A small workshop builds drones to order, one customer at a time, for farm advisers who map crops and for volunteer search teams. They fly from field edges and forest tracks with no runway and no room for a catapult. A multicopter lands anywhere but runs out of battery after a few kilometres. They need a fixed-wing survey drone that takes off and lands vertically, with a downward-looking camera and live video.

One person brings it in an estate car and puts it together beside the track. Landings are on rough grass, and customers will break things, so the workshop must be able to supply a single damaged piece within days. The drone is flown in dry weather and may stand in the sun.

The customers already own the battery packs and chargers, and the standard camera is fixed.

| Item | Target or limit |
|---|---|
| Yearly volume | 30 |
| Works cost, first year's tooling included | EUR 1,800 or less |
| Payload under the nose | 0.3 kg |
| Take-off mass, with payload | 5 kg or less |
| Wingspan | 1.8 m or less |
| Longest piece when packed | 1.4 m or less |
| Survey speed | 60 km/h |
| Route on one pack, with 2 minutes of hover and 20% left | 30 km or more |
| Pull-up in flight | 3 g |
| Touchdown | twice the weight, on one side first |
| Air temperature | 0 to 35 °C |
| Battery (given) | 6S, 22.2 V, 5,000 mAh, 155 x 48 x 52 mm, 750 g |
| Standard camera (given) | 19 mm cube, two M2 front screws |

The designer's answer:

Positions are in millimetres from the wing's leading edge: x forward, y outward, z up from the chord plane.

**What the brief fixes**

1. *Weight.* I budget 4.0 kg plus the 0.3 kg payload: 4.3 kg, or 42 N.
2. *Energy.* Without the payload, hover draws about 31 A and cruise about 5 A. From 5 Ah, the reserve takes 1.0 and two minutes of hover 1.03. That leaves 2.97 Ah: 0.59 h, or 35 km at 60 km/h. Hovering alone would empty the usable 4 Ah in under 8 minutes, so the wing must take over quickly.
3. *Loads.* A 3 g pull-up is 127 N of lift. A touchdown on one leg is 84 N upward, and I add a quarter of that, 21 N, sideways.

**Three rotors, two of which tilt**

4. Four lift rotors and a pusher avoid tilting, but need two more motors, controllers and propellers. At 0.23 kg a set, 4.3 kg becomes 4.8 kg. Smaller lift motors would win some back, but not the price or the drag of four stopped propellers. A two-rotor tail-sitter needs 21 N from each motor, or 0.46 N m, against 0.32 N m rated. I choose two tilting front rotors and a rear one that stops in cruise.
5. The front axes stand at x = 170. Upright, a 330 mm propeller then ends 5 mm ahead of the leading edge and hardly blows down on the wing. At y = 306 its tip clears the 64 mm half-width of the fuselage by 77 mm. The rear rotor, at x = -507, clears the tail cone by 22 mm.
6. Without the payload the balance lies at x = -63, and the rear rotor carries (170 + 63)/677 = 34% of 39 N: 13.5 N, against 12.9 N for each front one. With the full payload the balance moves forward, and each front rotor carries about 14.3 N. The motors give 32 N at 0.7 N m, so hover needs 0.28 to 0.31 N m, nearly all of the 0.32 N m rated. Current limits in the controllers hold the peak at 0.7 N m.

**A tilt joint that does not hang on a spline**

7. The thrust line crosses the tilt axis, so thrust puts no torque on the servo. Motor and propeller, 0.21 kg at about 60 mm, need 0.12 N m when level. The double-shaft servo gives 0.7 N m rated and 2 N m peak. It sweeps the 110° range in 0.3 s.
8. A U-bracket of 2 mm aluminium 5052 stands on discs at both ends of the servo, so each side takes half the thrust. Across its 48 mm inner width, 32 N gives 0.38 N m; beside the 9 mm centre hole that is about 30 MPa.
9. Opposite tilt gives yaw. With the full payload, the rear rotor's 0.30 N m of reaction is balanced by about 2° a side: 14.3 N x 612 mm x sin 2°.
10. The arm is a 16/14 carbon tube. Peak thrust, 158 mm ahead of its pod, gives 5.1 N m: 30 MPa in the plain tube, and less than 50 MPa across the pod's first bolt hole.

**A wing that packs and can be repaired**

11. A one-piece wing would be 1.6 m long and miss the packing limit. Each half therefore slides off two 10/8 carbon spars, 1,000 mm long, and is held by M3 bolts through two aluminium straps. The fuselage with its tail, 1,195 mm, is then the longest piece.
12. The wing is NACA 3412, 255 mm at the root. Its 0.337 m² inside the tips needs a lift coefficient of 0.74 at 60 km/h.
13. Moulded composite skins would be lighter, but their moulds must be paid for by 30 aircraft. I print PLA shells with 0.5 mm skins over catalogue tubes. PLA is stiffer than PETG, which matters in skins this thin. PETG goes where there is heat or clamping: forks, legs, covers and trays.
14. The lift acts near the front spar. If that tube alone takes half the 3 g lift at 380 mm, it sees 24 N m over 58 mm³, or 415 MPa. That is high enough to need a bending test of the tube.
15. Six printed sections make a half-wing, so only the damaged one need be printed again. The first joint lies 43 mm from the pod's middle, so fingers reach the cable way.

**A tail behind a rotor**

16. Two panels raised 22° take pitch and yaw with two servos. So flat a V gives little directional area, about 0.01 m², so a fin below adds 0.02 m². It is also the third foot. With the full payload the balance lies at x = -49, about 210 mm above the ground; feet right under it would let the aircraft tip onto its nose. They stand at x = 20, 69 mm ahead of it, so with the wing level a drag on the feet of up to a third of the weight does not tip it. Without the payload the fin carries 10% of the weight.
17. The boom is the arms' 16/14 tube, 600 mm long. The rear motor's peak thrust acts 187 mm from the fuselage: 6 N m, or 36 MPa in the plain tube and at most 60 MPa across the first bolt hole. The edges of such holes, here and in the arms, see several times the mean, so drilled tubes are to be bent to these loads. Square printed sleeves give the motor's clamp flat faces, and its bolts pass beside the tube.
18. An aileron at full throw at 60 km/h needs about 0.06 N m, with an assumed hinge coefficient of 0.5. The 13 g servos give 0.06 rated and 0.18 peak. A ruddervator needs less than half of that.

**Battery, camera and cooling**

19. The pack lies forward under the canopy and slides 32 mm aft for a heavier camera. That recovers 24 kg·mm of the payload's 85; the rest moves the balance about 14 mm forward, the stable side.
20. The front controllers' heat sinks stand through the wing's lower skin. The rear controller sits fins up in the scoops' air. The satellite receiver and compass stand on a mast, away from the heavy currents.

**How the pieces are made**

- Wing, tail and fuselage shells: filament printing in PLA, nearly all standing on a rib, flange or joint. The arms' bores lie flat in the print, so their flanks rise at 45°.
- Forks, legs, covers, boom sleeves, deck, tray and camera parts: filament printing in PETG. Legs lie on their sides, so the layers run down them.
- Tilt brackets: aluminium 5052, laser-cut and bent. Servo plates, cooler, saddle, cap and wing straps: flat laser-cut aluminium. Control horns: laser-cut ABS.
- Pushrods: bent stainless wire. Power and flight boards: FR4, etched and populated.
- Bought: carbon tubes and rods, motors, propellers, servos, controllers, radios, camera and fasteners.

**Wiring**

- Each rotor has a 40 A fuse. The common battery path has none; its plug is the isolator. That plug lies between the front propellers, so an arming plug that is reached without a hand passing between or over the propellers must also break this path, put in last and drawn first.
- Wing wiring parts at the root in one power and one signal plug pair. Motor leads run along the arm, with slack at the tilt joint.
- Tail servo leads run inside the boom.

**Assembly and service**

1. Fit deck and tray into the centre fuselage; glue on nose and rear section. Slide in the power board, then the straps and spars.
2. Build the tail on the bench. Push the servo leads down the boom before any bolt crosses it, then bolt the boom in.
3. Screw on the camera and lay the fuselage harnesses.
4. Build each wing on the bench, threading its harness through the short inner section first. Glue the tip on last; add arm, leg, fork, servo and motor.
5. Wire the controllers and bay units outside their hatches, then close them.
6. Slide on the wings, joining the plugs while a 40 mm gap remains, and bolt. Fit battery, hatches, propellers and, last, the arming plug.

For transport, two bolts and two plug pairs free each wing; the spars then slide out of the fuselage.

**Check against the brief**

| Target | Verdict |
|---|---|
| 30 a year | not shown: no moulds, but the printing and building hours of one aircraft are to be worked out |
| Cost | not costed, which must be done before release; printed shells, catalogue tubes, flat laser parts and three rotors serve it |
| Payload 0.3 kg | to be tested: at 4.3 kg hover takes nearly the motors' whole continuous rating, and about 0.1 kg more would exceed it, so long hovers must be avoided |
| Mass 5 kg | 4.3 kg by the budget, with PLA shells; to be worked out again for the shells that replace them, and weighed |
| Span 1.8 m | met, 1.61 m |
| Packed 1.4 m | met, 1.20 m; whether one person can hold a wing and join its plugs is to be tried |
| 60 km/h, 30 km | to be tested; 35 km by the sum above, less with the payload: hover then takes about 35 A, and 30 km allows cruise 5.7 A at most |
| 3 g | to be tested: the spar may see 415 MPa, and thin skins may buckle; at 60 km/h the wing would stall first, as 3 g takes a lift coefficient of 2.2, so the pull-up's speed is to be settled |
| Touchdown | to be tested; leg about 11 MPa sideways; the front spar alone would see 84 N x 226 mm plus 21 N x 195 mm, or about 400 MPa, and the twist from the foot is still to be added |
| 0 to 35 °C | cold to be tested, as PLA is brittle there; heat missed: PLA softens near 55 to 60 °C, which a closed car in the sun can reach, so no storage in a hot car. The shells need a more heat-resistant filament, such as ASA; it is less stiff, so skins and mass must be worked out again, and hover leaves them only about 0.1 kg to gain |
| Battery | voltage and size met: 187 mm between the fences for 155 mm and the 32 mm slide. Current not shown: the rotors' limits add up to 108 A, so the buyer must say what the packs give, and through which plug |
| Standard camera | met: the cradle takes its 19 mm body and both screws, and turns it straight down; the live video's range is to be tested |
| One damaged piece within days | not shown: each can be printed alone, but wing sections are glued, so how to cut one out, and the days it takes, are to be worked out |

Other weak spots: a foot that catches in the grass while the aircraft still drifts forward could tip it onto its nose with the rotors turning, so landings with the full payload are to be tested on rough grass, and the feet set further forward if it tips; the ruddervators stand only a light knock, so their 0.5 mm skins must be thickened, and a camera larger than the standard one needs its own cradle.

Open points, not yet in the model that follows; both hold up its release:

- arming plug: its place, and the battery leads that reach it, are to be worked out
- shells that stand the heat, with thicker skins on the ruddervators

design.py (build123d, millimetres) builds the pieces and their assembly, and ends with product, the parts list, where each made piece names the folder of its shop programs. Its other words: bodies: what moves as one, the first standing still; joins: how the copies of a body hold; joints: a tree, each at 0 in the pose drawn; loops: pins that close a linkage; order: each copy with the way it comes from, and how far; show: about six seconds of the product at work; yearly: how many are made in a year; spec: the ratings, loads, sizes and flows of such a product; drives: what moves each axis; tools: tool points with their payload; balances: it walks, flies, swims or balances; harnesses: wires and cables with their ends, holds and runs, cut to length. Part 1 of 3:

FILE: design.py
"""Tilt tri-rotor VTOL survey drone: printed shells on carbon tubes.

Airframe sizes run from the wing's datum: x forward of the leading edge, y to port, z above the chord plane.
"""

import math
from functools import cache

from build123d import *


WING_Z = 190  # the datum above the feet

# Printed walls and fits
SKIN, WALL = 0.5, 0.7
WEB = 2 * WALL  # where the fuselage carries load
RIB, MAIN_RIB = 0.9, 1.5
FLANGE = 2.1
SLIP = 0.3  # play of a tube or rod in a printed bore
GAP = 0.6  # beside a control surface
M25_CLEAR, M3_CLEAR, M3_HEAD, M3_NUT_POCKET = 2.9, 3.4, 6.4, 5.8
INSERT_D, INSERT_LENGTH = 4, 4  # heat-set M3
PILOT_22, PILOT_22_PETG, PILOT_29 = 1.7, 1.9, 2.3  # for tapping screws of 2.2 and 2.9

# Wing: NACA 3412
ROOT_CHORD, TAPER, INCIDENCE = 255, 3, 1
THICKNESS, CAMBER = 0.12, 0.03
TRAILING_EDGE = 2 * SKIN  # two beads thick
ROOT_Y, ARM_Y, AILERON_Y, OUTER_Y, TIP_Y = 80, 306, 329, 556, 712
INNER_Y, BAY_Y = 263, 396  # the first joint lies a finger's length from the pod's cable way
RIM, RIM_LENGTH = 1.5, 3  # the skin thickens so at that joint, for the glue
STRINGER_XS, STRINGER_ZS = (-91, -122), (-4, 15.5)  # stiffen both skins between the spars, where the arm twists the wing
TIP_EDGE = [(-2, TIP_Y + RIB), (-4, 745), (-12, 758), (-77, 801)]  # ahead of this line the raked tip is solid
TIP_ROWS = [(-2, 745, -1.5, 7, 212, 0.11), (-10, 766, -7.5, 24, 200, 0.1), (-24, 781, -16.5, 40, 183, 0.09), (-42, 791, -26, 50, 162, 0.085)]  # leading edge x, y, z, droop, chord, thickness
TIP_END_ROWS = [TIP_ROWS[-1], (-62, 796.5, -34, 54, 120, 0.08), (-84, 799.5, -38, 55, 74, 0.075), (-104, 801.5, -40.5, 55, 30, 0.08)]
BLEND_ROWS = [(ROOT_Y, 1, 1), (68, 1.2, 1.05), (56, 2, 1.2), (42, 3.2, 1.5), (22, 3.8, 1.9)]  # y, and how much the section swells above and below
BLEND_GABLE = [(-2, 0), (-90, 80), (-153, 80), (-241, -3), (-156, -80), (-90, -80)]  # x, z of the ridges that end its room
POD_ROWS = [(12, 14, -24, 14, -4, 2.4), (-8, 21, -27, 16, 0, 2), (-45, 30, -28, 16, 4, 1.8), (-90, 30, -26, 13, 4, 1.8), (-132, 24, -22, 10, 3, 1.8), (-172, 7, -3, 6, 2, 2)]  # x, half width, bottom, top, widest line, fullness
POD_GABLE = [(12, 13, -4), (-8, 20, 0), (-25, 30, 2), (-45, 36, 4), (-90, 35, 4), (-132, 25, 3), (-172, 6, 2)]  # x, y, z of the ridge that roofs its room
SPAR_D, SPAR_LENGTH, SPARS = 10, 1000, [(-60, 5.5), (-153, 4.4)]  # x, z
SPAR_END = (SPAR_LENGTH + SLIP) / 2
SUPPORT_D, SUPPORT_LENGTH, SUPPORT = 8, 500, (-31, 3.8)
AILERON_ROD_D, AILERON_ROD_LENGTH, AILERON_HINGE = 4, 400, (-176, 3.2)
COVE_GAP = 0.8
COVE_LIP = 43  # degrees from the chord at which the cove thickens into its lips
STUD_YS, STUD_HEAD, STUD_SHANK, STUD_SEAT = (253, 273), (6, 1.5), (3, 5), 0.3  # red studs mark the balance point, under the front spar
ROOT_GRIP, ROOT_GRIP_AT = (8, 8), (-219, 94, 2)  # a thumb's dent, to draw the wing off
TIE_WIDTH, TIE_THICK, TIE_Z, TIE_BOLT_Y, TIE_END = 10, 2, 1, 98, 106  # straps that tie the wings together
TIES = [(SUPPORT[0], 13, -6.5), (-184, 8.2, -4.2)]  # x, seat of the bolt's head, seat of its nut
WIRE_WAY = (-106, 6, 68, 15)  # x, z, length and height of the slot in each rib
WEB_WINDOW, POD_OUTLET = (ARM_Y - 15, -7), (ARM_Y - 6.5, 5.5)  # y, z of the way to the motor
WEB_WINDOW_D, POD_OUTLET_D = 11, 9.5
COVER = 1.5
ESC_COVER, ESC_COVER_AT, ESC_SCREW_PITCH = (33, 66), (-113.5, 164), 57
BAY_COVER, BAY_COVER_AT, BAY_SCREWS = (72, 162), (-107, 486), (58, 148)
BAY_VENT_D, BAY_VENT = 9, (-88, 549)
RADIO_Y = 28  # on the bay cover, inboard of the vent
COOLER, COOLER_THICK, COOLER_Z, COOLER_PITCH = (56, 44), 1, 6.9, 46  # spreads the video transmitter's 3 W, clear of the cover

# Fuselage
BODY_ROWS = [(340, 5, 6, 16), (334, 12, 0, 23), (320, 20, -7, 32), (290, 31, -15, 47), (250, 42, -22, 63), (210, 50, -27, 77), (160, 57, -30, 91), (110, 61, -32, 100),
             (60, 64, -32, 105), (0, 64, -29, 105), (-55, 61, -22, 100), (-105, 57, -16, 92), (-170, 48, -13, 81), (-230, 36, -9, 70), (-280, 25, 4, 65), (-320, 15, 25, 64)]  # x, half width, bottom, top
FULLNESS = 2.3
NOSE_X, TAIL_CONE_X = BODY_ROWS[0][0], BODY_ROWS[-1][0]
FRONT_JOINT, REAR_JOINT = 110, -105
DOWELS = [(FRONT_JOINT, 56, 20), (REAR_JOINT, 60, 19)]
SILL, HATCH_GAP, HATCH_LIP = 1.5, 0.2, 0.9
CANOPY_FRONT, CANOPY_FLAT, CANOPY_REAR = [(292, 56), (245, 41)], (190, 128, 35), [(70, 54), (12, 112)]  # the parting seen from the side: an arc, a flat (x, x, z), an arc
CANOPY_JOINT = 150
CANOPY_OPENING = [(276, 1), (250, 27), (200, 40), (70, 40), (46, 26), (22, 1)]
MAGNET_D, MAGNET_H, MAGNET_AT = 6, 3, (172, 47)
REAR_HATCH_LINE = [(-44, 108), (-72, 85.6), (-194, 67.6), (-212, 84)]
REAR_OPENING = [(-56, 1), (-84, 29), (-118, 29), (-124, 25), (-168, 25), (-193, 1)]
HATCH_SCREW_AT, HATCH_SCREW_SEAT = (-132, 31), 2.5
FRONT_SCOOP, REAR_SCOOP = (208, 78, CANOPY_JOINT, 82), (-57, 100.4, -100, 85)  # x, z of each end of the ramp
HATCH_VENT_X, HATCH_VENT_Y = (-104, -99), (19, 30)  # a slot each side of the rear scoop's mouth
MAST_AT, MAST_RAKE, MAST_LENGTH, MAST_FOOT, MAST_TOP, MAST_SCREW_Y = (-172, 0, 85), 15, 84, 44, 30, 15
MAST_SEAT = 7
GNSS_D, GNSS_H, GNSS_HOLE = 46, 11, (-214, -7)
PITOT_D, PITOT_Z, PITOT_TIP, PITOT_LENGTH, NIPPLE_Y, NIPPLE_TOP = 4, 11, 364, 58, 2.5, 14
BAND_X, BAND_LEAN, BAND_D = 199, 13, 2.4

# Inside the fuselage
RAIL_Y, RAIL_WIDTH, DECK_Z, DECK_THICK, DECK_HALF = 30, WEB, -6, 2.1, 33
DECK_TOP = DECK_Z + DECK_THICK
DECK_X, TRAY_X = (-146, 52), (54, 216, 274)
BATTERY, BATTERY_X, STRAP_XS, STRAP_WIDTH, STRAP_THICK = (155, 48, 52), 168, (106, 192), 20, 1.2
BATTERY_TRIM = 32  # it slides so far aft, to balance a heavier camera
STANDOFF, POST_D, DECK_RIB = 6, 8, 7.5
POWER_BOARD, POWER_BOARD_X, POWER_HOLES = (74, 70), 15, [(32, 21), (32, -21)]  # under the canopy's opening
FLIGHT_BOARD, FLIGHT_BOARD_X, FLIGHT_HOLES = (50, 74), -121, (30.5, 30.5)
DAMPER_D, DAMPER_WAIST, DAMPER_BORE, DAMPER_H, DAMPER_POST = 8, 6, 4, 10, 3  # gel grommets on shoulder screws keep the rotors' shake from the gyros
BOARD_THICK, BOARD_CORNER, BOARD_HOLE = 1.6, 3, 3.2
BATTERY_SOCKET, MOTOR_SOCKETS, LINK_SOCKET = (31, 5.5), [(-26.5, 12.5), (-26.5, -12.5), (-26.5, 0)], (11, -24)  # on the power board
FLIGHT_SOCKETS = {  # x, y and turn on the flight board, and the nets from pin 1 onward
    "link": (18.5, 0, -90, ["+5V", "SERVO", "TILT", "VOLTS", "GND", "GND", "GND", "AMPS"]),
    "left wing": (0, 26, 180, ["MOTOR_L", "GND", "TILT_L", "V_TILT_L", "GND", "AILERON_L", "V_AILERON_L", "GND", "V_RADIO", "GND", "RADIO_TX", "RADIO_RX"]),
    "right wing": (0, -26, 0, ["MOTOR_R", "GND", "TILT_R", "V_TILT_R", "GND", "AILERON_R", "V_AILERON_R", "GND", "V_VIDEO", "GND", "VIDEO", "VIDEO_SET"]),
    "left tail": (-19.5, 4.3, 90, ["RUDDER_L", "V_RUDDER_L", "GND"]),
    "right tail": (-19.5, -4.3, 90, ["RUDDER_R", "V_RUDDER_R", "GND"]),
    "rear controller": (-11.5, -30.5, 180, ["MOTOR_REAR", "GND"]),
    "nose": (16, 26, 180, ["CRADLE", "V_CRADLE", "GND", "V_CAMERA", "GND", "VIDEO", "V_AIR", "GND", "SCL", "SDA"]),
    "satellite": (-16.5, -26, 0, ["V_GNSS", "GNSS_TX", "GNSS_RX", "SCL", "SDA", "GND"]),
}
REAR_ESC_X, REAR_ESC_STAND, AIRSPEED_X = -80, 12, 260
ESC, ESC_SINK = (22, 34, 9), (14, 30, 2.5)
ESC_WINDOW = [(-25, 12.5), (17, 12.5), (26, 3.5)]  # along the span, half width: room for its leads, and a gable that prints
CABLE_TIE = (2.5, 1)

# Arms, legs and tilt joints; z from the arm's axis
TUBE_D, TUBE_BORE = 16, 14
ARM_Z, ARM_LENGTH, ARM_END = -10, 230, 100
KEEL_Z = -2.7  # the pod is solid below this
SOCKET_BOLT, BRACE_BOLT = (-11, -13.8, 20.5), (-44, -17, 24)  # x, seat under the pod, seat of the nut
BRACE_PAD = 4
COLLAR_X, COLLAR = (13, 56.5), (22, 24)
LEG_FRONT, LEG_REAR = [(48, -12), (45, -80), (39, -136), (30, -180)], [(10, -180), (-1, -21), (13, -19), (13, -12)]  # the feet stand well ahead of the balance point
LEG_THICK, SPINE, SPINE_TOP, SPINE_FOOT = 6, (10, 14), (36, -10), (20, -175)
BRACE, BRACE_WIDTH = [(-40, -19), (-32, -19), (18, -93), (11, -100)], 12
LEG_ROD_D, LEG_ROD_LENGTH = 4, 100
FORK_ROWS = [(57, 26, 28), (78, 36, 28), (105, 51, 33), (139.5, 51, 33)]  # x, width, height
FORK_BOLT_XS, FORK_SCREW_X, FORK_GAP = (64, 73), 129, 41
TILT_X, TILT_SERVO, TILT_SERVO_NOSE = 170, (40, 40, 20), 10
TILT_POSE, TILT_RANGE = {1: 3, -1: 9}, (-15, 95)  # degrees forward of upright; side 1 is port
DISC_D, DISC_FACE, DISC_PCD, DISC_PILOT = 20, 24, 14, 6  # 25-tooth horn disc and idler disc
PLATE_X, PLATE_THICK, PLATE_SCREW_X, PLATE_SCREW_Z = (121, 153), 1.5, 146, 6
BRACKET_WIDTH, BRACKET_REACH, BRACKET_THICK, BRACKET_RADIUS = 28, 37, 2, 2

# Rotors
MOTOR_D, MOTOR_H, MOTOR_BASE, MOTOR_HOLES, MOTOR_RELIEF = 46.4, 42, 4, 19, 9
STATOR_D, STATOR_STACK, STATOR_Z, SHAFT_D, STUD_LENGTH = 40, 20, 19, 5, 27
BEARING_D, BEARING_H, BEARING_ZS = 13, 4, (1.5, 30)  # size 695
PROP_D, PROP_PITCH, PROP_HUB = 330, 203, (20, 12)  # 13 x 8 inch
BLADE_ROWS = [(6, 12, 0.4), (22, 17, 0.24), (45, 26, 0.14), (75, 29, 0.11), (110, 24, 0.09), (145, 15, 0.08), (PROP_D / 2, 5, 0.08)]  # radius, chord, thickness
PROP_POSE = (80, 85, 10)

# Boom and tail; a tail panel's span runs from the boom's axis
BOOM_Z, BOOM_FRONT, BOOM_LENGTH = 45, -219, 600
BOOM_BOLT_XS, BOOM_BOLT_SEATS, HUB_BOLT_XS, HUB_FLAT = (-229, -276), (29.5, 59), (-632, -810), 10
BOOM_BOLT_MOUTH, BOOM_BOLT_MOUTH_DEPTH = 12, 4
SLEEVE, SLEEVE_LENGTH, SLEEVE_X = 18.2, 151, -321
WRAP_XS, WRAP_WIDTH, LOOM_Z, LOOM_D = (-323, -424), 40, 58, 7.8
SPACER_D, SPACER_LENGTH = 5, 18  # the saddle's bolts tighten on these, once the sleeve is nipped by 0.2
REAR_MOTOR_X, SADDLE_BOLTS, SADDLE_ARM, SADDLE_THICK = -507, (62, SLEEVE + SPACER_D + 0.2), 10, 2
HUB_PROFILE = [(-624, 10.5), (-642, 13), (-690, 14.5), (-760, 14), (-812, 13.2), (-831, 11.5)]
DIHEDRAL, TAIL_THICKNESS, TAIL_EDGE_X = 22, 0.09, -815
STAB_LEAD, STAB_SWEEP, FIN_LEAD, FIN_SWEEP = -637, 14.8, -634, 25.3
TAIL_ROOT, STAB_ROOT, RUDDER_END, STAB_SPAN, FIN_SPAN = 16, 35, 256, 300, 164  # the hub reaches to the ruddervators
TAIL_ROD_D, TAIL_ROD_LENGTH, TAIL_ROD_START, TAIL_SPAR_X, RUDDER_HINGE_X = 3, 280, 10, -745, -779
FIN_ROD_D, FIN_ROD_LENGTH, FIN_ROD_X, FIN_SCREW_XS, FIN_SCREW_SPAN = 4, 140, -726, (-687, -746), 29
LUG_THICK, FIN_SCREW_SEAT, FIN_SOLE = 5, 5, 3
SPIGOT_X, SPIGOT_LENGTH = (-738, -668), 14  # the hub's tongue inside a stabiliser's skin
TAIL_DUCT, TAIL_DUCT_D = ((-697, 20, -2), (-677, 0, 0)), 7  # slants from a servo's pocket into the boom; its plug passes

# Micro servos and linkages
MICRO_CASE, MICRO_DOWN, MICRO_UP, MICRO_NOSE = (22.8, 12.2), 15.9, 6.8, 6.1
MICRO_EARS, MICRO_EAR_THICK, MICRO_HOLE_PITCH = 32.3, 2.5, 27.8
MICRO_MID = MICRO_NOSE - MICRO_CASE[0] / 2
MICRO_COLLAR, MICRO_SPLINE, MICRO_SPLINE_TOP = 10.8, 4.8, 13.8
HORN_THICK, HORN_MID, HORN_HOLE, HORN_RADII = 1.5, 14.25, 1.7, (16, 21)
HORN_TAB, HORN_HUB, HORN_TOP = (-14.5, -6), 7.2, HORN_MID + HORN_THICK / 2
EAR_PILOT = 7.6  # deep, for a tapping screw 2.2 x 9.5
AILERON_LINK_Y, AILERON_SERVO_X = 447, -112
TAIL_SERVO_X, TAIL_SERVO_SPAN = -707, 26
TAIL_LINK_SPAN, TAIL_LINK = TAIL_SERVO_SPAN + HORN_RADII[0], TAIL_SERVO_X - RUDDER_HINGE_X
WIRE_D, WIRE_BEND, Z_STEP, Z_TAIL = 1.5, 1.5, 5.5, 4.5

# Camera
CAMERA_AT, CAMERA_SIZE, LENS_D, CAMERA_SCREW = (222, 0, -45), 19, 12, 7
MOUNT_X, MOUNT_HALF, MOUNT_Z, MOUNT_SCREW, MOUNT_INSERT_Z = (190, 238), 27, -31, (197, 12), -25
GUARD_X, GUARD_Y, GUARD_D, GUARD_ARM = 216, 52, 13, (8, 6)
CRADLE_SIDE, CRADLE_FRONT, CRADLE_FLOOR = 7.5, 2.4, 1.8
CAMERA_WIRE_HOLE = (256, 18)

SIDES = (1, -1)
FLIP, X_TO_Z = Rot(180, 0, 0), Rot(0, 0, 90) * Rot(0, -90, 0)
UPRIGHT = (Align.CENTER, Align.CENTER, Align.MIN)


def sin(degrees):
    return math.sin(math.radians(degrees))


def cos(degrees):
    return math.cos(math.radians(degrees))


def tan(degrees):
    return math.tan(math.radians(degrees))


def slope(rise, run):
    return math.degrees(math.atan(rise / run))


def block(xs, ys, zs):
    """A box between two values on each axis."""
    return Solid.make_box(*(abs(a - b) for a, b in (xs, ys, zs)), Plane((min(xs), min(ys), min(zs))))


def rod(start, end, d, end_d=None):
    """A cylinder or a cone from one point to another."""
    way = Vector(end) - Vector(start)
    plane = Plane(start, z_dir=way)
    return Solid.make_cone(d / 2, end_d / 2, way.length, plane) if end_d else Solid.make_cylinder(d / 2, way.length, plane)


def spanwise(at, y0, y1, d, end_d=None):
    return rod((at[0], y0, at[1]), (at[0], y1, at[1]), d, end_d)


def upright(x, y, z0, z1, d, end_d=None):
    return rod((x, y, z0), (x, y, z1), d, end_d)


def prism(plane, corners, start, end):
    """An outline on a plane, drawn out along its normal."""
    face = Face(Wire.make_polygon([plane.from_local_coords((u, v, start)) for u, v in corners]))
    return Solid.extrude(face, plane.z_dir * (end - start))


def lying_bore(x0, x1, d):
    """A bore along x whose flanks rise at 45 degrees to a short flat, so that it prints on its side"""
    r = d / 2
    flank = [(0.7 * r, 0.71 * r), (r + 0.1, 0.4 * r)]
    return rod((x0, 0, 0), (x1, 0, 0), d) + prism(Plane.YZ, both_sides([(-y, z) for y, z in reversed(flank)] + flank), x0, x1)


def both_sides(half):
    return half + [(x, -y) for x, y in reversed(half)]


def frustum(size, z0, z1):
    """A plate of that size at z = 0, whose edges lean in by 45 degrees."""
    return Solid.make_loft([Wire.make_rect(size[0] - 2 * z, size[1] - 2 * z, Plane.XY.offset(z)) for z in (z0, z1)], True)


def nut_pocket(z0, z1):
    corner = M3_NUT_POCKET / 2 / cos(30)
    return prism(Plane.XY, [(corner * cos(a), corner * sin(a)) for a in range(0, 360, 60)], z0, z1)


def bolt_way(place, head_seat, nut_seat, reach=60):
    """The hole of an M3 bolt along a place's z: counterbore, shank and the pocket that keeps its nut from turning. It is printed along x."""
    out = math.copysign(reach, nut_seat - head_seat)
    bores = [X_TO_Z * lying_bore(*size) for size in ((head_seat - out, head_seat, M3_HEAD), (head_seat, nut_seat, M3_CLEAR))]
    return [place * tool for tool in (*bores, nut_pocket(nut_seat, nut_seat + out))]


# ---------------------------------------------------------------- the skin


def naca(u, chord, thickness, camber):
    """Height of the mean line and half thickness of a four-digit section, at the fraction u of its chord."""
    half = 5 * thickness * chord * (0.2969 * u**0.5 - 0.126 * u - 0.3516 * u**2 + 0.2843 * u**3 - 0.1036 * u**4) + u * TRAILING_EDGE / 2
    return camber * chord * (1 - ((u - 0.4) / (0.4 if u < 0.4 else 0.6)) ** 2), half


def foil(place, chord, thickness, camber=0, wall=0, swell=(1, 1)):
    """A section with its leading edge at the place and its chord along -x; with wall, the room inside it."""
    reach, steps = 1, 10
    while wall and naca(reach, chord, thickness, camber)[1] < wall + TRAILING_EDGE / 2:
        reach -= 0.001

    def point(a):
        mean, half = naca(reach * a * a, chord, thickness, camber)
        return Vector(-reach * a * a * chord, 0, mean + (half * swell[0] if a < 0 else -half * swell[1]))

    points = []
    for k in range(-steps, steps + 1):
        way = (point(k / steps + 1e-4) - point(k / steps - 1e-4)).normalized()
        points.append(point(k / steps) + Vector(way.Z, 0, -way.X) * wall)
    return place * Wire([Edge.make_spline(points, parameters=list(range(len(points)))), Edge.make_line(points[-1], points[0])])


def wing_chord(y):
    return ROOT_CHORD - abs(y) * tan(TAPER)


def wing_twist(y):
    return INCIDENCE * (1 - abs(y) / TIP_Y)


def wing_section(y, wall=0, swell=(1, 1)):
    return foil(Pos(0, y, 0) * Rot(0, -wing_twist(y), 0), wing_chord(y), THICKNESS, CAMBER, wall, swell)


def wing_body(y0, y1, wall=0):
    return Solid.make_loft([wing_section(y0, wall), wing_section(y1, wall)], True)


def wing_half_thickness(x, y):
    return naca(-x / wing_chord(y), wing_chord(y), THICKNESS, CAMBER)[1]


def underside(x, y):
    """The place on the wing's lower skin, with z into the wing."""
    def height(x, y):
        mean, half = naca(-x / wing_chord(y), wing_chord(y), THICKNESS, CAMBER)
        return mean - half + x * tan(wing_twist(y))

    return Pos(x, y, height(x, y)) * Rot(slope(height(x, y + 20) - height(x, y - 20), 40), slope(height(x - 20, y) - height(x + 20, y), 40), 0)


def tail_section(lead, sweep, span, wall=0, thickness=TAIL_THICKNESS, grow=0):
    nose = lead - span * tan(sweep) + grow
    return foil(Pos(nose, span, 0), nose - TAIL_EDGE_X + max(grow, 0), thickness, 0, wall)


def tail_body(lead, sweep, start, end, wall=0):
    return Solid.make_loft([tail_section(lead, sweep, start, wall), tail_section(lead, sweep, end, wall)], True)


def capped_room(lead, sweep, start, end):
    """The room in a tail panel, whose skin doubles under the cap to carry it."""
    return Solid.make_loft([tail_section(lead, sweep, *row) for row in ((start, SKIN), (end - RIM_LENGTH, SKIN), (end, 2 * SKIN))], True)


def rudder_radius(span):
    chord = STAB_LEAD - span * tan(STAB_SWEEP) - TAIL_EDGE_X
    return naca(1 - (RUDDER_HINGE_X - TAIL_EDGE_X) / chord, chord, TAIL_THICKNESS, 0)[1]


def oval_point(angle, x, half, low, high, mid=None, fullness=FULLNESS):
    """A point of a body's section, at that angle from its top."""
    mid = (low + high) / 2 if mid is None else mid
    across, up = (math.copysign(abs(v) ** (2 / fullness), v) for v in (sin(angle), cos(angle)))
    return Vector(x, half * across, mid + up * (high - mid if up > 0 else mid - low))


def oval(row, inset=0):
    x, half, low, high, *rest = row
    points = [oval_point(a, x, half - inset, low + inset, high - inset, *rest) for a in range(0, 360, 30)]
    return Wire([Edge.make_spline(points, periodic=True, parameters=list(range(len(points) + 1)))])


def oval_body(rows, wall=0):
    """A smooth body through rows; with wall, the room inside it."""
    sections = []
    for k, row in enumerate(rows):
        a, b = rows[max(k - 1, 0)], rows[min(k + 1, len(rows) - 1)]
        side, below, above = (wall * math.hypot(1, (b[i] - a[i]) / (b[0] - a[0])) for i in (1, 2, 3))
        sections.append(oval((row[0], row[1] - side, row[2] + below, row[3] - above, *row[4:])))
    return Solid.make_loft(sections)


def body_row(x):
    a, b = next(pair for pair in zip(BODY_ROWS, BODY_ROWS[1:]) if pair[1][0] <= x)
    return [u + (v - u) * (x - a[0]) / (b[0] - a[0]) for u, v in zip(a, b)]


@cache
def fuselage_body(wall=0):
    return oval_body(BODY_ROWS, wall)


@cache
def blend_body(wall=0):
    """The wing's middle, which swells into the fuselage."""
    rows = BLEND_ROWS + [(-y, *swell) for y, *swell in reversed(BLEND_ROWS)]
    body = Solid.make_loft([wing_section(y, wall, swell) for y, *swell in rows])
    return body & prism(Plane.XZ, BLEND_GABLE, -ROOT_Y - 1, ROOT_Y + 1) if wall else body


@cache
def pod_body(wall=0):
    body = oval_body(POD_ROWS, wall)
    if wall:
        body &= Solid.make_loft([Wire.make_polygon([(x, y, z), (x, 0, z + 0.9 * y), (x, -y, z), (x, 0, z - 0.9 * y)]) for x, y, z in POD_GABLE], True)
    return Pos(0, ARM_Y, 0) * body


# ---------------------------------------------------------------- places


def arm_place(side):
    return Pos(0, side * ARM_Y, ARM_Z)


def tilt_place(side):
    return arm_place(side) * Pos(TILT_X, 0, 0) * Rot(0, TILT_POSE[side], 0)


def esc_cover_place(side):
    return underside(ESC_COVER_AT[0], side * ESC_COVER_AT[1])


def bay_place(side):
    return underside(BAY_COVER_AT[0], side * BAY_COVER_AT[1])


def radio_place(side):
    """The receiver lies on the port cover, the transmitter on its cooler to starboard."""
    return bay_place(side) * Pos(0, side * RADIO_Y, COVER if side > 0 else COOLER_Z + COOLER_THICK) * Rot(0, 0, 90 - 90 * side)


def stud_places(side):
    return [underside(SPARS[0][0], side * y) * Pos(0, 0, STUD_SEAT) for y in STUD_YS]


def aileron_place(side):
    return Pos(AILERON_HINGE[0], side * AILERON_LINK_Y, AILERON_HINGE[1])


def aileron_servo_place(side):
    return Pos(AILERON_SERVO_X, side * (AILERON_LINK_Y + HORN_MID), AILERON_HINGE[1]) * Rot(90 * side, 0, 0)


def panel_place(side):
    """A tail panel: its span runs along y on the port side and along -y to starboard, and z points into the V."""
    return BOOM * Rot(side * DIHEDRAL, 0, 0)


def rudder_place(side):
    return panel_place(side) * Pos(RUDDER_HINGE_X, side * TAIL_LINK_SPAN, 0)


def tail_servo_seat(side):
    return Pos(TAIL_SERVO_X, side * TAIL_SERVO_SPAN, HORN_RADII[1] - HORN_MID)


def across(side):
    """Turns z to port or to starboard."""
    return Rot(-90 * side, 0, 0)


def corners(size, z=0):
    return [Pos(i * size[0] / 2, j * size[1] / 2, z) for i in SIDES for j in SIDES]


def ear_holes(z=0):
    return [Pos(MICRO_MID + k * MICRO_HOLE_PITCH / 2, 0, z) for k in SIDES]


def hatch_screw_place(side):
    (x0, z0), (x1, z1) = REAR_HATCH_LINE[1:3]
    x, y = HATCH_SCREW_AT
    return Pos(x, side * y, z0 + (z1 - z0) * (x - x0) / (x1 - x0)) * Rot(0, -slope(z1 - z0, x1 - x0), 0)


AIR = Pos(0, 0, WING_Z)
BOOM = Pos(0, 0, BOOM_Z)
FIN = BOOM * Rot(-90, 0, 0)
MAST = Pos(MAST_AT) * Rot(0, -MAST_RAKE, 0)
SADDLE_PLACE = Pos(REAR_MOTOR_X, 0, BOOM_Z + SLEEVE / 2)
LEG_ROD = Location(Plane((SPINE_FOOT[0], 0, SPINE_FOOT[1]), x_dir=(0, 1, 0), z_dir=(SPINE_TOP[0] - SPINE_FOOT[0], 0, SPINE_TOP[1] - SPINE_FOOT[1])))
TAIL_PUSHROD_LIE = Rot(0, -slope(Z_STEP / 2, TAIL_LINK), -slope(Z_STEP / 2, TAIL_LINK))
CAMERA = Pos(CAMERA_AT)
CAMERA_SERVO = CAMERA * Pos(0, -CAMERA_SIZE / 2 - CRADLE_SIDE - 0.5 - MICRO_COLLAR, 0) * across(1)
COOLER_PLACE = bay_place(-1) * Pos(0, -RADIO_Y, COOLER_Z)
POWER_PLACE = Pos(POWER_BOARD_X, 0, DECK_TOP + STANDOFF)
FLIGHT_PLACE = Pos(FLIGHT_BOARD_X, 0, DECK_TOP + DAMPER_POST + (DAMPER_H - BOARD_THICK) / 2)
BOARD_SCREWS = [POWER_PLACE * Pos(hole) for hole in POWER_HOLES]
DAMPERS = [Pos(FLIGHT_BOARD_X, 0, DECK_TOP + DAMPER_POST) * c for c in corners(FLIGHT_HOLES)]
MOTORS = [*(tilt_place(s) * Pos(0, 0, BRACKET_REACH) for s in SIDES), SADDLE_PLACE * Pos(0, 0, SADDLE_THICK)]
ESCS = [*(esc_cover_place(s) * Pos(0, 0, COVER) * Rot(0, 0, 90 - 90 * s) for s in SIDES), Pos(REAR_ESC_X, 0, DECK_TOP + REAR_ESC_STAND + ESC[2]) * Rot(0, 180, 0)]
MICRO_SERVOS = [*(aileron_servo_place(s) for s in SIDES), *(panel_place(s) * tail_servo_seat(s) for s in SIDES), CAMERA_SERVO]


# ---------------------------------------------------------------- wing


def spar_web(at, d, y0, y1, sleeve_end=None):
    """A web from skin to skin, with the sleeve of a tube or rod."""
    return [block((at[0] - SKIN / 2, at[0] + SKIN / 2), (y0, y1), (-40, 40)), spanwise(at, y0, sleeve_end or y1, d + SLIP + 2 * SKIN)]


def wire_way(y0, y1, sill=0):
    x, z, length, height = WIRE_WAY
    with BuildPart() as way:
        with BuildSketch(Plane.XZ.offset(-y0)):
            with Locations((x, z + sill / 2)):
                SlotOverall(length, height - sill)
        extrude(amount=y0 - y1)
    return way.part


def arm_socket():
    """What stays solid in the pod: its front wall, its keel, the arm's sleeve and the two bolt bosses."""
    front, rear = POD_ROWS[0][0], ARM_END - ARM_LENGTH - 2
    return [block((front - 3, front + 1), (ARM_Y - 40, ARM_Y + 40), (-40, 40)), arm_place(1) * block((rear, front), (-30, 30), (-30, KEEL_Z)),
            arm_place(1) * rod((front, 0, 0), (rear, 0, 0), TUBE_D + SLIP + 2 * FLANGE),
            *(upright(x, ARM_Y, -40, 40, 10) for x, *_ in (SOCKET_BOLT, BRACE_BOLT))]


def wing_bores():
    """For the spars, the support tube, the arm and its bolts, and the seat of the leg's brace."""
    x, seat, _ = BRACE_BOLT
    return [*(spanwise(at, *size) for at in SPARS for size in ((0, SPAR_END, SPAR_D + SLIP), (SPAR_END, SPAR_END + 3, SPAR_D, SPAR_D - 6))),
            spanwise(SUPPORT, TIP_Y - SUPPORT_LENGTH - SLIP, TIP_Y, SUPPORT_D + SLIP),
            arm_place(1) * lying_bore(ARM_END - ARM_LENGTH, ARM_END, TUBE_D + SLIP),
            arm_place(1) * block((x - 7, ARM_END), (-7, 7), (seat - 5, seat)),
            *(tool for x, head, nut in (SOCKET_BOLT, BRACE_BOLT) for tool in bolt_way(arm_place(1) * Pos(x, 0, 0) * Rot(0, 0, 90), head, nut))]


def bay_frame():
    """The ledge of the bay's cover, with a boss for each insert."""
    bosses = [c * upright(0, 0, 0, 7.5, 22, 8.5) for c in corners(BAY_SCREWS)]
    return [bay_place(1) * solid for solid in (frustum((BAY_COVER[0] + 9, BAY_COVER[1] + 9), -1, 3), *bosses)]


def bay_seat():
    holes = [c * upright(0, 0, 0, 9, INSERT_D) for c in corners(BAY_SCREWS)]
    return [bay_place(1) * solid for solid in (frustum((BAY_COVER[0] + 2 * SLIP, BAY_COVER[1] + 2 * SLIP), -1, COVER), *holes)]


def cove(hinge, y0, y1, radii, lip, wall=0):
    """The room of a control surface: a cone round its nose, and all that lies behind the lips."""
    return [spanwise(hinge, y0, y1, *(2 * (r + wall) for r in radii)), block((hinge[0] - 100, hinge[0] + lip + wall), (y0, y1), (-30, 30))]


@cache
def inboard_panel():
    """From the root to the middle of the pod."""
    hatch = esc_cover_place(1)
    skins = [(ROOT_Y + MAIN_RIB, SKIN), (INNER_Y - RIM_LENGTH, SKIN), (INNER_Y - 1, RIM), (INNER_Y + 1, RIM), (INNER_Y + RIM_LENGTH, SKIN), (ARM_Y + 40, SKIN)]
    support_end, support_sleeve = TIP_Y - SUPPORT_LENGTH - MAIN_RIB, SUPPORT_D + SLIP + 2 * SKIN
    with BuildPart() as room:
        add([Solid.make_loft([wing_section(*row) for row in skins], True), pod_body(RIB)])
        split(bisect_by=Plane.XZ.offset(MAIN_RIB - ARM_Y))
        add([solid for at in SPARS for solid in spar_web(at, SPAR_D, 0, ARM_Y)], mode=Mode.SUBTRACT)
        add([block((x - SKIN / 2, x + SKIN / 2), (0, INNER_Y - 0.5), (z, 10 * z)) for x in STRINGER_XS for z in STRINGER_ZS], mode=Mode.SUBTRACT)
        for x, *_ in TIES:  # the block of a wing tie's bolt, and the web behind it
            add([block((x - 8, x + 8), (0, TIE_END + 3), (-40, 40)), block((x - SKIN / 2, x + SKIN / 2), (0, ARM_Y), (-40, 40))], mode=Mode.SUBTRACT)
        with BuildSketch(Plane.XY.offset(SPARS[0][1] - SPAR_D / 2 - 2)):  # bosses of the balance studs
            with Locations([(SPARS[0][0], y) for y in STUD_YS]):
                RegularPolygon(STUD_HEAD[0], 4)
        extrude(amount=-40, mode=Mode.SUBTRACT)
        add([spanwise(SUPPORT, support_end, ARM_Y, support_sleeve), spanwise(SUPPORT, support_end - 6, support_end, SKIN / 2, support_sleeve)], mode=Mode.SUBTRACT)
        add([*arm_socket(), hatch * frustum((ESC_COVER[0] + 9, ESC_COVER[1] + 11), -1, 6.5), Pos(ROOT_GRIP_AT) * block((-8, 8), (-20, 8), (-20, 20))], mode=Mode.SUBTRACT)
    with BuildPart() as wing:
        add([wing_body(ROOT_Y, ARM_Y + 40), pod_body()])
        split(bisect_by=Plane.XZ.offset(-ARM_Y))
        add(room.part, mode=Mode.SUBTRACT)
        add(wing_bores(), mode=Mode.SUBTRACT)
        slots = [block((x - TIE_WIDTH / 2 - 0.2, x + TIE_WIDTH / 2 + 0.2), (0, TIE_END + 1), (TIE_Z - 0.2, TIE_Z + TIE_THICK + 0.2)) for x, *_ in TIES]
        bolts = [tool for x, head, nut in TIES for tool in bolt_way(Pos(x, TIE_BOLT_Y, 0) * Rot(0, 0, 90), head, nut)]
        studs = [place * upright(0, 0, *size) for place in stud_places(1) for size in ((-2, 0, STUD_HEAD[0] + SLIP), (0, STUD_SHANK[1] + 1, STUD_SHANK[0] + 0.2))]
        add([*slots, *bolts, *studs, Pos(ROOT_GRIP_AT) * FLIP * frustum(ROOT_GRIP, -4, 0)], mode=Mode.SUBTRACT)
        window = Rot(0, 0, 90) * prism(Plane.XY, both_sides(ESC_WINDOW), 0, 8)
        pilots = [upright(0, k * ESC_SCREW_PITCH / 2, 0, 8, PILOT_22) for k in SIDES]
        add([hatch * tool for tool in (frustum((ESC_COVER[0] + 2 * SLIP, ESC_COVER[1] + 2 * SLIP), -1, COVER), window, *pilots)], mode=Mode.SUBTRACT)
        doorway = lying_bore(-1, 1, WEB_WINDOW_D) + block((-1, 1), (0, WEB_WINDOW_D / 2 + 0.1), (0, ARM_Z + KEEL_Z - WEB_WINDOW[1]))
        under_spars = [Pos(x, *WEB_WINDOW) * doorway for x in (SUPPORT[0], SPARS[0][0])]
        funnel = prism(Plane.YZ, [(-POD_OUTLET_D / 2 - 0.1, 0), (-POD_OUTLET_D / 2 - 0.1, -3.3), (-2.2, -6), (-1, -6), (-1, 0)], -5, 8)
        out_of_pod = Pos(0, *POD_OUTLET) * (lying_bore(-5, 14, POD_OUTLET_D) + funnel)
        add([wire_way(ROOT_Y - 1, ROOT_Y + MAIN_RIB + 0.5), wire_way(ARM_Y - MAIN_RIB - 0.5, ARM_Y + 1, 3), *under_spars, out_of_pod], mode=Mode.SUBTRACT)  # cable ways
    return wing.part


@cache
def outboard_panel():
    """From the middle of the pod to the aileron's outer end."""
    radii = [wing_half_thickness(AILERON_HINGE[0], y) + COVE_GAP - 0.2 for y in (AILERON_Y, OUTER_Y)]
    with BuildPart() as room:
        add([wing_body(ARM_Y - 40, OUTER_Y + 1, SKIN), pod_body(RIB)])
        split(bisect_by=Plane.ZX.offset(ARM_Y + MAIN_RIB))
        add(spar_web(SUPPORT, SUPPORT_D, ARM_Y, TIP_Y) + [solid for at in SPARS for solid in spar_web(at, SPAR_D, ARM_Y, TIP_Y, SPAR_END)], mode=Mode.SUBTRACT)
        add(cove(AILERON_HINGE, AILERON_Y - RIB, OUTER_Y + 2, radii, 4, SKIN) + spar_web(AILERON_HINGE, AILERON_ROD_D, ARM_Y, AILERON_Y), mode=Mode.SUBTRACT)
        rib, rod_boss = block((-ROOT_CHORD, 1), (BAY_Y, BAY_Y + RIB), (-40, 40)), spanwise(AILERON_HINGE, AILERON_Y - 12, AILERON_Y - RIB / 2, AILERON_ROD_D, 2 * radii[0] + MAIN_RIB)
        edge = block((-ROOT_CHORD, AILERON_HINGE[0]), (ARM_Y, AILERON_Y), (-40, 40))  # solid, to carry the rib at the aileron's end
        lips = [(AILERON_HINGE[0] + (r + SKIN) * cos(COVE_LIP), y) for r, y in zip(radii, (AILERON_Y - RIB, OUTER_Y + 2))]
        add([*arm_socket(), *bay_frame(), rib, rod_boss, edge], mode=Mode.SUBTRACT)
        add(prism(Plane.XY, lips + [(AILERON_HINGE[0], y) for _, y in reversed(lips)], -30, 30), mode=Mode.SUBTRACT)
    with BuildPart() as wing:
        add([wing_body(ARM_Y - 40, OUTER_Y), pod_body()])
        split(bisect_by=Plane.ZX.offset(ARM_Y))
        add(room.part, mode=Mode.SUBTRACT)
        add(wing_bores(), mode=Mode.SUBTRACT)
        add([*cove(AILERON_HINGE, AILERON_Y, OUTER_Y + 1, radii, 4), spanwise(AILERON_HINGE, TIP_Y - AILERON_ROD_LENGTH, TIP_Y, AILERON_ROD_D + SLIP)], mode=Mode.SUBTRACT)
        wide, long = BAY_COVER[0] / 2 - 4, BAY_COVER[1] / 2 - 4
        opening = prism(Plane.XY, both_sides([(-wide, long - 16), (18 - wide, long - 10), (18 - wide, long), (wide - 18, long), (wide - 18, long - 10), (wide, long - 16)]), 0, 8)
        add([*bay_seat(), bay_place(1) * opening, upright(*BAY_VENT, 14, 30, BAY_VENT_D)], mode=Mode.SUBTRACT)
        add([wire_way(BAY_Y - 1, BAY_Y + RIB + 0.5), wire_way(ARM_Y - 1, ARM_Y + MAIN_RIB + 0.5, 3), spanwise((-164, 4), ARM_Y - 1, ARM_Y + MAIN_RIB + 0.5, 4)], mode=Mode.SUBTRACT)  # cable way and breather
    return wing.part


def panel_section(panel, y0, y1):
    with BuildPart() as section:
        add(panel)
        add(block((-ROOT_CHORD - 1, 50), (y0, y1), (-50, 50)), mode=Mode.INTERSECT)
    return section.part


@cache
def make_left_wing_root():
    return panel_section(inboard_panel(), 0, INNER_Y)


@cache
def make_left_inner_wing():
    return panel_section(inboard_panel(), INNER_Y, TIP_Y)


@cache
def make_left_middle_wing():
    return panel_section(outboard_panel(), 0, BAY_Y)


@cache
def make_left_wing_bay():
    return panel_section(outboard_panel(), BAY_Y, TIP_Y)


@cache
def make_left_outer_wing():
    members = ((SUPPORT, SUPPORT_D), (AILERON_HINGE, AILERON_ROD_D))
    with BuildPart() as room:
        add(wing_body(OUTER_Y + RIB, TIP_Y + 1, SKIN))
        add([solid for at, d in members for solid in spar_web(at, d, OUTER_Y, TIP_Y + 2)], mode=Mode.SUBTRACT)
        add([block((WIRE_WAY[0], WIRE_WAY[0] + SKIN), (OUTER_Y, TIP_Y + 2), (-40, 40)), *bay_frame()], mode=Mode.SUBTRACT)
    with BuildPart() as wing:
        add(wing_body(OUTER_Y, TIP_Y))
        add(room.part, mode=Mode.SUBTRACT)
        add([*(spanwise(at, OUTER_Y, TIP_Y, d + SLIP) for at, d in members), *bay_seat()], mode=Mode.SUBTRACT)
    return wing.part


@cache
def make_left_wing_tip():
    def sections(rows, wall=0):
        return [foil(Pos(x, y, z) * Rot(-droop, 0, 0), chord, thickness, CAMBER, wall) for x, y, z, droop, chord, thickness in rows]

    with BuildPart() as room:
        add(Solid.make_loft([wing_section(TIP_Y, SKIN), *sections(TIP_ROWS, SKIN)]))
        add(prism(Plane.XY, [*TIP_EDGE, (-ROOT_CHORD, TIP_EDGE[-1][1]), (-ROOT_CHORD, TIP_EDGE[0][1])], -40, 40), mode=Mode.INTERSECT)
    with BuildPart() as tip:
        add([Solid.make_loft([wing_section(TIP_Y), *sections(TIP_ROWS)]), Solid.make_loft(sections(TIP_END_ROWS))])
        add(room.part, mode=Mode.SUBTRACT)
        add(wire_way(TIP_Y - 1, TIP_Y + RIB + 0.5), mode=Mode.SUBTRACT)
    return tip.part


def flap_section(y, radius, length, drop, wall=0):
    """A control surface about its hinge: a round nose and two flanks to the trailing edge."""
    share = (radius - wall - TRAILING_EDGE / 2) / (radius - TRAILING_EDGE / 2)
    top, nose, bottom = (0, y, radius - wall), (radius - wall, y, 0), (0, y, wall - radius)
    low, high = ((-length * share, y, drop * share + k * TRAILING_EDGE / 2) for k in (-1, 1))
    return Wire([Edge.make_three_point_arc(top, nose, bottom), Edge.make_line(bottom, low), Edge.make_line(low, high), Edge.make_line(high, top)])


def flap(rows, rod_d, solid_nose):
    """Rows are y from the horn, nose radius, length and the trailing edge's height."""
    (start, *inner), (end, *outer) = rows
    with BuildPart() as room:  # the skin doubles under the outer rib, to carry it
        add(Solid.make_loft([flap_section(start + RIB, *inner, SKIN), flap_section(end - RIM_LENGTH, *outer, SKIN), flap_section(end - RIB, *outer, 2 * SKIN)], True))
        add(block((-rod_d, 20), (start, end), (-20, 20)) if solid_nose else spar_web((0, 0), rod_d, start, end), mode=Mode.SUBTRACT)
        add(block((HORN_TAB[0] - 2, 0), (-3, 3), (-20, 20)), mode=Mode.SUBTRACT)
    with BuildPart() as surface:
        add(Solid.make_loft([flap_section(*row) for row in rows], True))
        add(room.part, mode=Mode.SUBTRACT)
        add(spanwise((0, 0), start, end, rod_d + SLIP), mode=Mode.SUBTRACT)
        with Locations((sum(HORN_TAB) / 2, 0, 0)):
            Box(HORN_TAB[1] - HORN_TAB[0] + 0.2, HORN_THICK + 0.2, 40, mode=Mode.SUBTRACT)
        add([spanwise((x, 0), start - 1, start + RIB + 0.5, 2.4) for x in ((-7,) if solid_nose else (-7, 5))], mode=Mode.SUBTRACT)  # breathers
    return surface.part


@cache
def make_left_aileron():
    x, z = AILERON_HINGE
    rows = [(y - AILERON_LINK_Y, wing_half_thickness(x, y) - 0.2, wing_chord(y) + x, -wing_chord(y) * tan(wing_twist(y)) - z) for y in (AILERON_Y + GAP, OUTER_Y - GAP)]
    return flap(rows, AILERON_ROD_D, False)


def cover_plate(size):
    """Its bevel sits in the wing's seat."""
    return frustum(size, 0, COVER) & Solid.make_box(size[0] - 1.2, size[1] - 1.2, COVER, Plane((0.6 - size[0] / 2, 0.6 - size[1] / 2, 0)))


@cache
def make_left_bay_cover():
    servo = bay_place(1).inverse() * aileron_servo_place(1)
    half = MICRO_CASE[1] / 2
    with BuildPart() as cover:
        add(cover_plate(BAY_COVER))
        with BuildPart():  # the aileron servo's bed and the two posts for its ears
            add(servo * block((MICRO_MID - 18, MICRO_MID + 18), (-12, half), (-EAR_PILOT, 0)))
            add(servo * block((MICRO_NOSE - MICRO_CASE[0] - 0.2, MICRO_NOSE + 0.2), (-half - 0.2, 10), (-8, 1)), mode=Mode.SUBTRACT)
            add([servo * hole * upright(0, 0, -8, 1, PILOT_22_PETG) for hole in ear_holes()], mode=Mode.SUBTRACT)
            split(bisect_by=Plane.XY.offset(COVER / 2))
        with BuildSketch():
            with GridLocations(*BAY_SCREWS, 2, 2):
                Circle(M3_CLEAR / 2)
            with Locations((AILERON_SERVO_X - BAY_COVER_AT[0], AILERON_LINK_Y - BAY_COVER_AT[1])):
                SlotOverall(26, 5)
        extrude(amount=COVER, mode=Mode.SUBTRACT)
    return cover.part


def make_controller_cover():
    with BuildPart() as cover:
        add(cover_plate(ESC_COVER))
        with BuildSketch():
            RectangleRounded(ESC_SINK[0] + 1, ESC_SINK[1] + 1, 0.5)
            with GridLocations(0, ESC_SCREW_PITCH, 1, 2):
                Circle(1.2)
        extrude(amount=COVER, mode=Mode.SUBTRACT)
    return cover.part


def make_wing_tie():
    with BuildPart() as tie:
        with BuildSketch():
            SlotOverall(2 * TIE_END, TIE_WIDTH, rotation=90)
            with GridLocations(0, 2 * TIE_BOLT_Y, 1, 2):
                Circle(1.6, mode=Mode.SUBTRACT)
        extrude(amount=TIE_THICK)
    return tie.part


def mirrored(piece):
    with BuildPart() as other:
        add(piece.mirror(Plane.XZ))
    return other.part


def make_right_wing_root():
    return mirrored(make_left_wing_root())


def make_right_inner_wing():
    return mirrored(make_left_inner_wing())


def make_right_middle_wing():
    return mirrored(make_left_middle_wing())


def make_right_wing_bay():
    return mirrored(make_left_wing_bay())


def make_right_outer_wing():
    return mirrored(make_left_outer_wing())


def make_right_wing_tip():
    return mirrored(make_left_wing_tip())


def make_right_aileron():
    return mirrored(make_left_aileron())


def make_right_bay_cover():
    with BuildPart() as cover:
        add(make_left_bay_cover().mirror(Plane.XZ))
        with Locations([(k * COOLER_PITCH / 2, -RADIO_Y, COOLER_Z) for k in SIDES]):  # posts of the transmitter's cooler
            Cylinder(3, COOLER_Z, align=(Align.CENTER, Align.CENTER, Align.MAX))
            Hole(PILOT_22_PETG / 2, 6)
    return cover.part


def make_transmitter_cooler():
    with BuildPart() as cooler:
        with BuildSketch():
            RectangleRounded(*COOLER, 4)
            with GridLocations(COOLER_PITCH, 0, 2, 1):
                Circle(1.2, mode=Mode.SUBTRACT)
        extrude(amount=COOLER_THICK)
    return cooler.part


# ---------------------------------------------------------------- fuselage


def between(x0, x1, half=100):
    return block((x0, x1), (-half, half), (-60, 140))


def canopy_zone(lower=0):
    """All that lies above the front hatch's parting, or above a face that much lower."""
    front, rear, z = CANOPY_FLAT
    with BuildPart() as zone:
        with BuildSketch(Plane.XZ):
            with BuildLine():
                ThreePointArc(*CANOPY_FRONT, (front, z))
                Line((front, z), (rear, z))
                ThreePointArc((rear, z), *CANOPY_REAR)
                Polyline(CANOPY_REAR[1], (CANOPY_REAR[1][0], 130), (CANOPY_FRONT[0][0], 130), CANOPY_FRONT[0])
            make_face()
            if lower:
                offset(amount=lower, kind=Kind.INTERSECTION)
        extrude(amount=90, both=True)
    return zone.part


def rear_hatch_zone(lower=0):
    with BuildPart() as zone:
        with BuildSketch(Plane.XZ):
            Polygon(*reversed(REAR_HATCH_LINE), (REAR_HATCH_LINE[0][0], 130), (REAR_HATCH_LINE[-1][0], 130), align=None)
            if lower:
                offset(amount=lower, kind=Kind.INTERSECTION)
        extrude(amount=90, both=True)
    return zone.part


def lid(zone, wall=0):
    """The part of the fuselage or of its room that lies in the zone, with a blunt edge"""
    top = fuselage_body(wall) & Pos(0, 0, HATCH_LIP) * zone
    return top + [Solid.extrude(face, (0, 0, -HATCH_LIP)) for face in top.faces() if face.geom_type != GeomType.BSPLINE]


def rails(x0, x1):
    return [block((x0, x1), (s * RAIL_Y - RAIL_WIDTH / 2, s * RAIL_Y + RAIL_WIDTH / 2), (-50, DECK_Z)) for s in SIDES]

def bulkhead(x, way, depth, lean=0):
    """The flange at a joint, on that side of it; with lean it runs out into the skin."""
    row = body_row(x)
    stations = [(-1, depth), (FLANGE + 1, depth)] + [(FLANGE + 1 + lean, depth - 0.8 * lean)] * bool(lean)
    throat = Solid.make_loft([oval((x + way * step, *row[1:]), inset) for step, inset in stations], True)
    return between(x - way, x + way * (FLANGE + lean)) - throat


def dowel_holes():
    return [rod((x - 3.2, s * y, z), (x + 3.2, s * y, z), 2.2) for x, y, z in DOWELS for s in SIDES]


def root_holes():
    """Through the two root ribs: spars, ties and the cable way."""
    reach = ROOT_Y + 1
    slots = [block((x - TIE_WIDTH / 2 - 0.15, x + TIE_WIDTH / 2 + 0.15), (-reach, reach), (TIE_Z - 0.15, TIE_Z + TIE_THICK + 0.15)) for x, *_ in TIES]
    return [*(spanwise(at, -reach, reach, SPAR_D + SLIP) for at in SPARS), *slots, wire_way(-reach, reach)]


@cache
def centre_body(wall=0):
    """Fuselage and wing blend as one; the room stops short of the root ribs."""
    with BuildPart() as body:
        add([fuselage_body(wall), blend_body(wall)])
        if wall:
            add(between(TAIL_CONE_X + 1, NOSE_X, ROOT_Y - 4), mode=Mode.INTERSECT)
    return body.part


def make_nose():
    magnet_x, magnet_y = MAGNET_AT
    sill_z = CANOPY_FLAT[2]
    with BuildPart() as room:
        add(fuselage_body(WALL))
        add(rod((FRONT_JOINT - 0.5, 0, PITOT_Z), (NOSE_X - 7, 0, PITOT_Z), 2 * (NOSE_X - FRONT_JOINT), PITOT_D - 1), mode=Mode.INTERSECT)
        ledges = [prism(Plane.XY, [(magnet_x - 30, s * 66), (magnet_x - 5, s * (magnet_y - 5)), (magnet_x + 5, s * (magnet_y - 5)), (magnet_x + 5, s * 66)], sill_z - 5, sill_z) for s in SIDES]
        x, y = MOUNT_SCREW
        camera_pad = prism(Plane.XZ, [(x - 20, -34), (x - 5, MOUNT_INSERT_Z + 6), (x + 5, MOUNT_INSERT_Z + 6), (x + 5, -34)], -y - 5, y + 5)
        add([canopy_zone(SILL), bulkhead(FRONT_JOINT, 1, 7), *rails(0, TRAY_X[1]), *ledges, camera_pad], mode=Mode.SUBTRACT)
    with BuildPart() as nose:
        add(fuselage_body())
        split(bisect_by=Plane.YZ.offset(FRONT_JOINT))
        add(room.part, mode=Mode.SUBTRACT)
        add([canopy_zone(), prism(Plane.XY, both_sides(CANOPY_OPENING), 25, 130)], mode=Mode.SUBTRACT)
        magnets = [upright(magnet_x, s * magnet_y, sill_z - MAGNET_H, sill_z + 1, MAGNET_D + 0.2) for s in SIDES]
        inserts = [upright(x, s * y, -40, MOUNT_INSERT_Z + 7, INSERT_D) for s in SIDES]
        leads = [upright(CAMERA_WIRE_HOLE[0], s * CAMERA_WIRE_HOLE[1], -40, -10, 7) for s in SIDES]
        pitot = rod((NOSE_X - 20, 0, PITOT_Z), (NOSE_X + 1, 0, PITOT_Z), PITOT_D + 0.2)
        add([*dowel_holes(), *magnets, *inserts, *leads, pitot], mode=Mode.SUBTRACT)
    return nose.part


def make_centre_fuselage():
    with BuildPart() as room:
        add(centre_body(WALL))
        add(between(REAR_JOINT - 0.5, FRONT_JOINT + 0.5), mode=Mode.INTERSECT)
        add([canopy_zone(SILL), rear_hatch_zone(SILL), bulkhead(REAR_JOINT, 1, 4.5), bulkhead(FRONT_JOINT, -1, 7, 12), *rails(REAR_JOINT - 1, TRAY_X[1])], mode=Mode.SUBTRACT)
    with BuildPart() as centre:
        add(centre_body())
        add(between(REAR_JOINT, FRONT_JOINT), mode=Mode.INTERSECT)
        add(room.part, mode=Mode.SUBTRACT)
        add([canopy_zone(), rear_hatch_zone(), prism(Plane.XY, both_sides(CANOPY_OPENING), 25, 130), prism(Plane.XY, both_sides(REAR_OPENING), 60, 130)], mode=Mode.SUBTRACT)
        add([*root_holes(), *dowel_holes(), block(DECK_X, (-DECK_HALF - 0.5, DECK_HALF + 0.5), (DECK_Z, 10))], mode=Mode.SUBTRACT)
    return centre.part


def make_rear_fuselage():
    mouth = BOOM_FRONT - 3
    recesses = [Pos(x, 0, body_row(x)[2] + BOOM_BOLT_MOUTH_DEPTH) for x in BOOM_BOLT_XS]
    with BuildPart() as socket:  # the boom's sleeve in an upright web, with a post for each bolt
        add([block((TAIL_CONE_X, -150), (-WEB / 2, WEB / 2), (-40, 100)), rod((TAIL_CONE_X, 0, BOOM_Z), (-200, 0, BOOM_Z), TUBE_D + SLIP + 4 * WEB)])
        add(BOOM * prism(Plane.YZ, both_sides([(-7.5, 7.5), (0, 17), (7.5, 7.5)]), BOOM_BOLT_XS[0], -200))  # gussets at its mouth
        with BuildSketch(Plane.XY.offset(-40)):
            with Locations([(x, 0) for x in BOOM_BOLT_XS]):
                RegularPolygon(7.5, 4)
        extrude(amount=140)
        with BuildSketch(*(Plane(place).offset(FLANGE) for place in recesses)):  # the posts' feet
            RegularPolygon(BOOM_BOLT_MOUTH / 2 + WEB, 4, major_radius=False)
        extrude(amount=-30)
        add(prism(Plane.XZ, [(mouth, BOOM_Z), (mouth + 80, BOOM_Z - 95), (mouth + 80, BOOM_Z + 95)], -20, 20), mode=Mode.SUBTRACT)
    with BuildPart() as room:
        add(centre_body(WALL))
        add(rod((REAR_JOINT + 0.5, 0, BOOM_Z), (TAIL_CONE_X + 3, 0, BOOM_Z), 2 * (REAR_JOINT - TAIL_CONE_X), TUBE_D + 4), mode=Mode.INTERSECT)
        add([rear_hatch_zone(SILL), bulkhead(REAR_JOINT, -1, 4.5), *rails(DECK_X[0], 0), socket.part], mode=Mode.SUBTRACT)
        add([hatch_screw_place(s) * prism(Plane.XY, [(-5, -5 * s), (5, -5 * s), (30, 20 * s), (-5, 20 * s)], -7, 0) for s in SIDES], mode=Mode.SUBTRACT)
    with BuildPart() as rear:
        add(centre_body())
        split(bisect_by=Plane.ZY.offset(-REAR_JOINT))
        add(room.part, mode=Mode.SUBTRACT)
        add([rear_hatch_zone(), prism(Plane.XY, both_sides(REAR_OPENING), 60, 130)], mode=Mode.SUBTRACT)
        add([*root_holes(), *dowel_holes(), block(DECK_X, (-DECK_HALF - 0.5, DECK_HALF + 0.5), (DECK_Z, 10))], mode=Mode.SUBTRACT)
        bolts = [tool for x in BOOM_BOLT_XS for tool in bolt_way(Pos(x, 0, 0), *BOOM_BOLT_SEATS)] + [place * X_TO_Z * lying_bore(-20, 0, BOOM_BOLT_MOUTH) for place in recesses]
        inserts = [hatch_screw_place(s) * upright(0, 0, -8, 1, INSERT_D) for s in SIDES]
        duct = (TAIL_CONE_X - 1, BOOM_BOLT_XS[1] - 10)
        leads = [rod(*((x, 0, LOOM_Z - 0.5) for x in duct), LOOM_D + 2.2), block(duct, (-LOOM_D / 2, LOOM_D / 2), (BOOM_Z, LOOM_Z - 0.5)), upright(*GNSS_HOLE, 64, 90, 10)]
        add([rod((TAIL_CONE_X - 1, 0, BOOM_Z), (-200, 0, BOOM_Z), TUBE_D + SLIP), *bolts, *inserts, *leads], mode=Mode.SUBTRACT)
    return rear.part


def scoop(ends, wall=0, beyond=0):
    """A sunken air inlet: a ramp that widens toward its mouth."""
    x0, z0, x1, z1 = ends
    length = math.hypot(x0 - x1, z0 - z1)
    with BuildPart() as ramp:
        with BuildSketch(Plane((x1, 0, z1 - wall), x_dir=(x0 - x1, 0, z0 - z1), z_dir=(z1 - z0, 0, x0 - x1))):
            with BuildLine():
                for s in SIDES:
                    Spline((0, s * (14 + wall)), (length, s * (3 + wall)), tangents=((1, 0), (1, 0)))
                Line((length, 3 + wall), (length, -3 - wall))
                Polyline(*both_sides([(0, 14 + wall), (-1 - beyond, 14 + wall)]))
            make_face()
        extrude(amount=30)
    return ramp.part
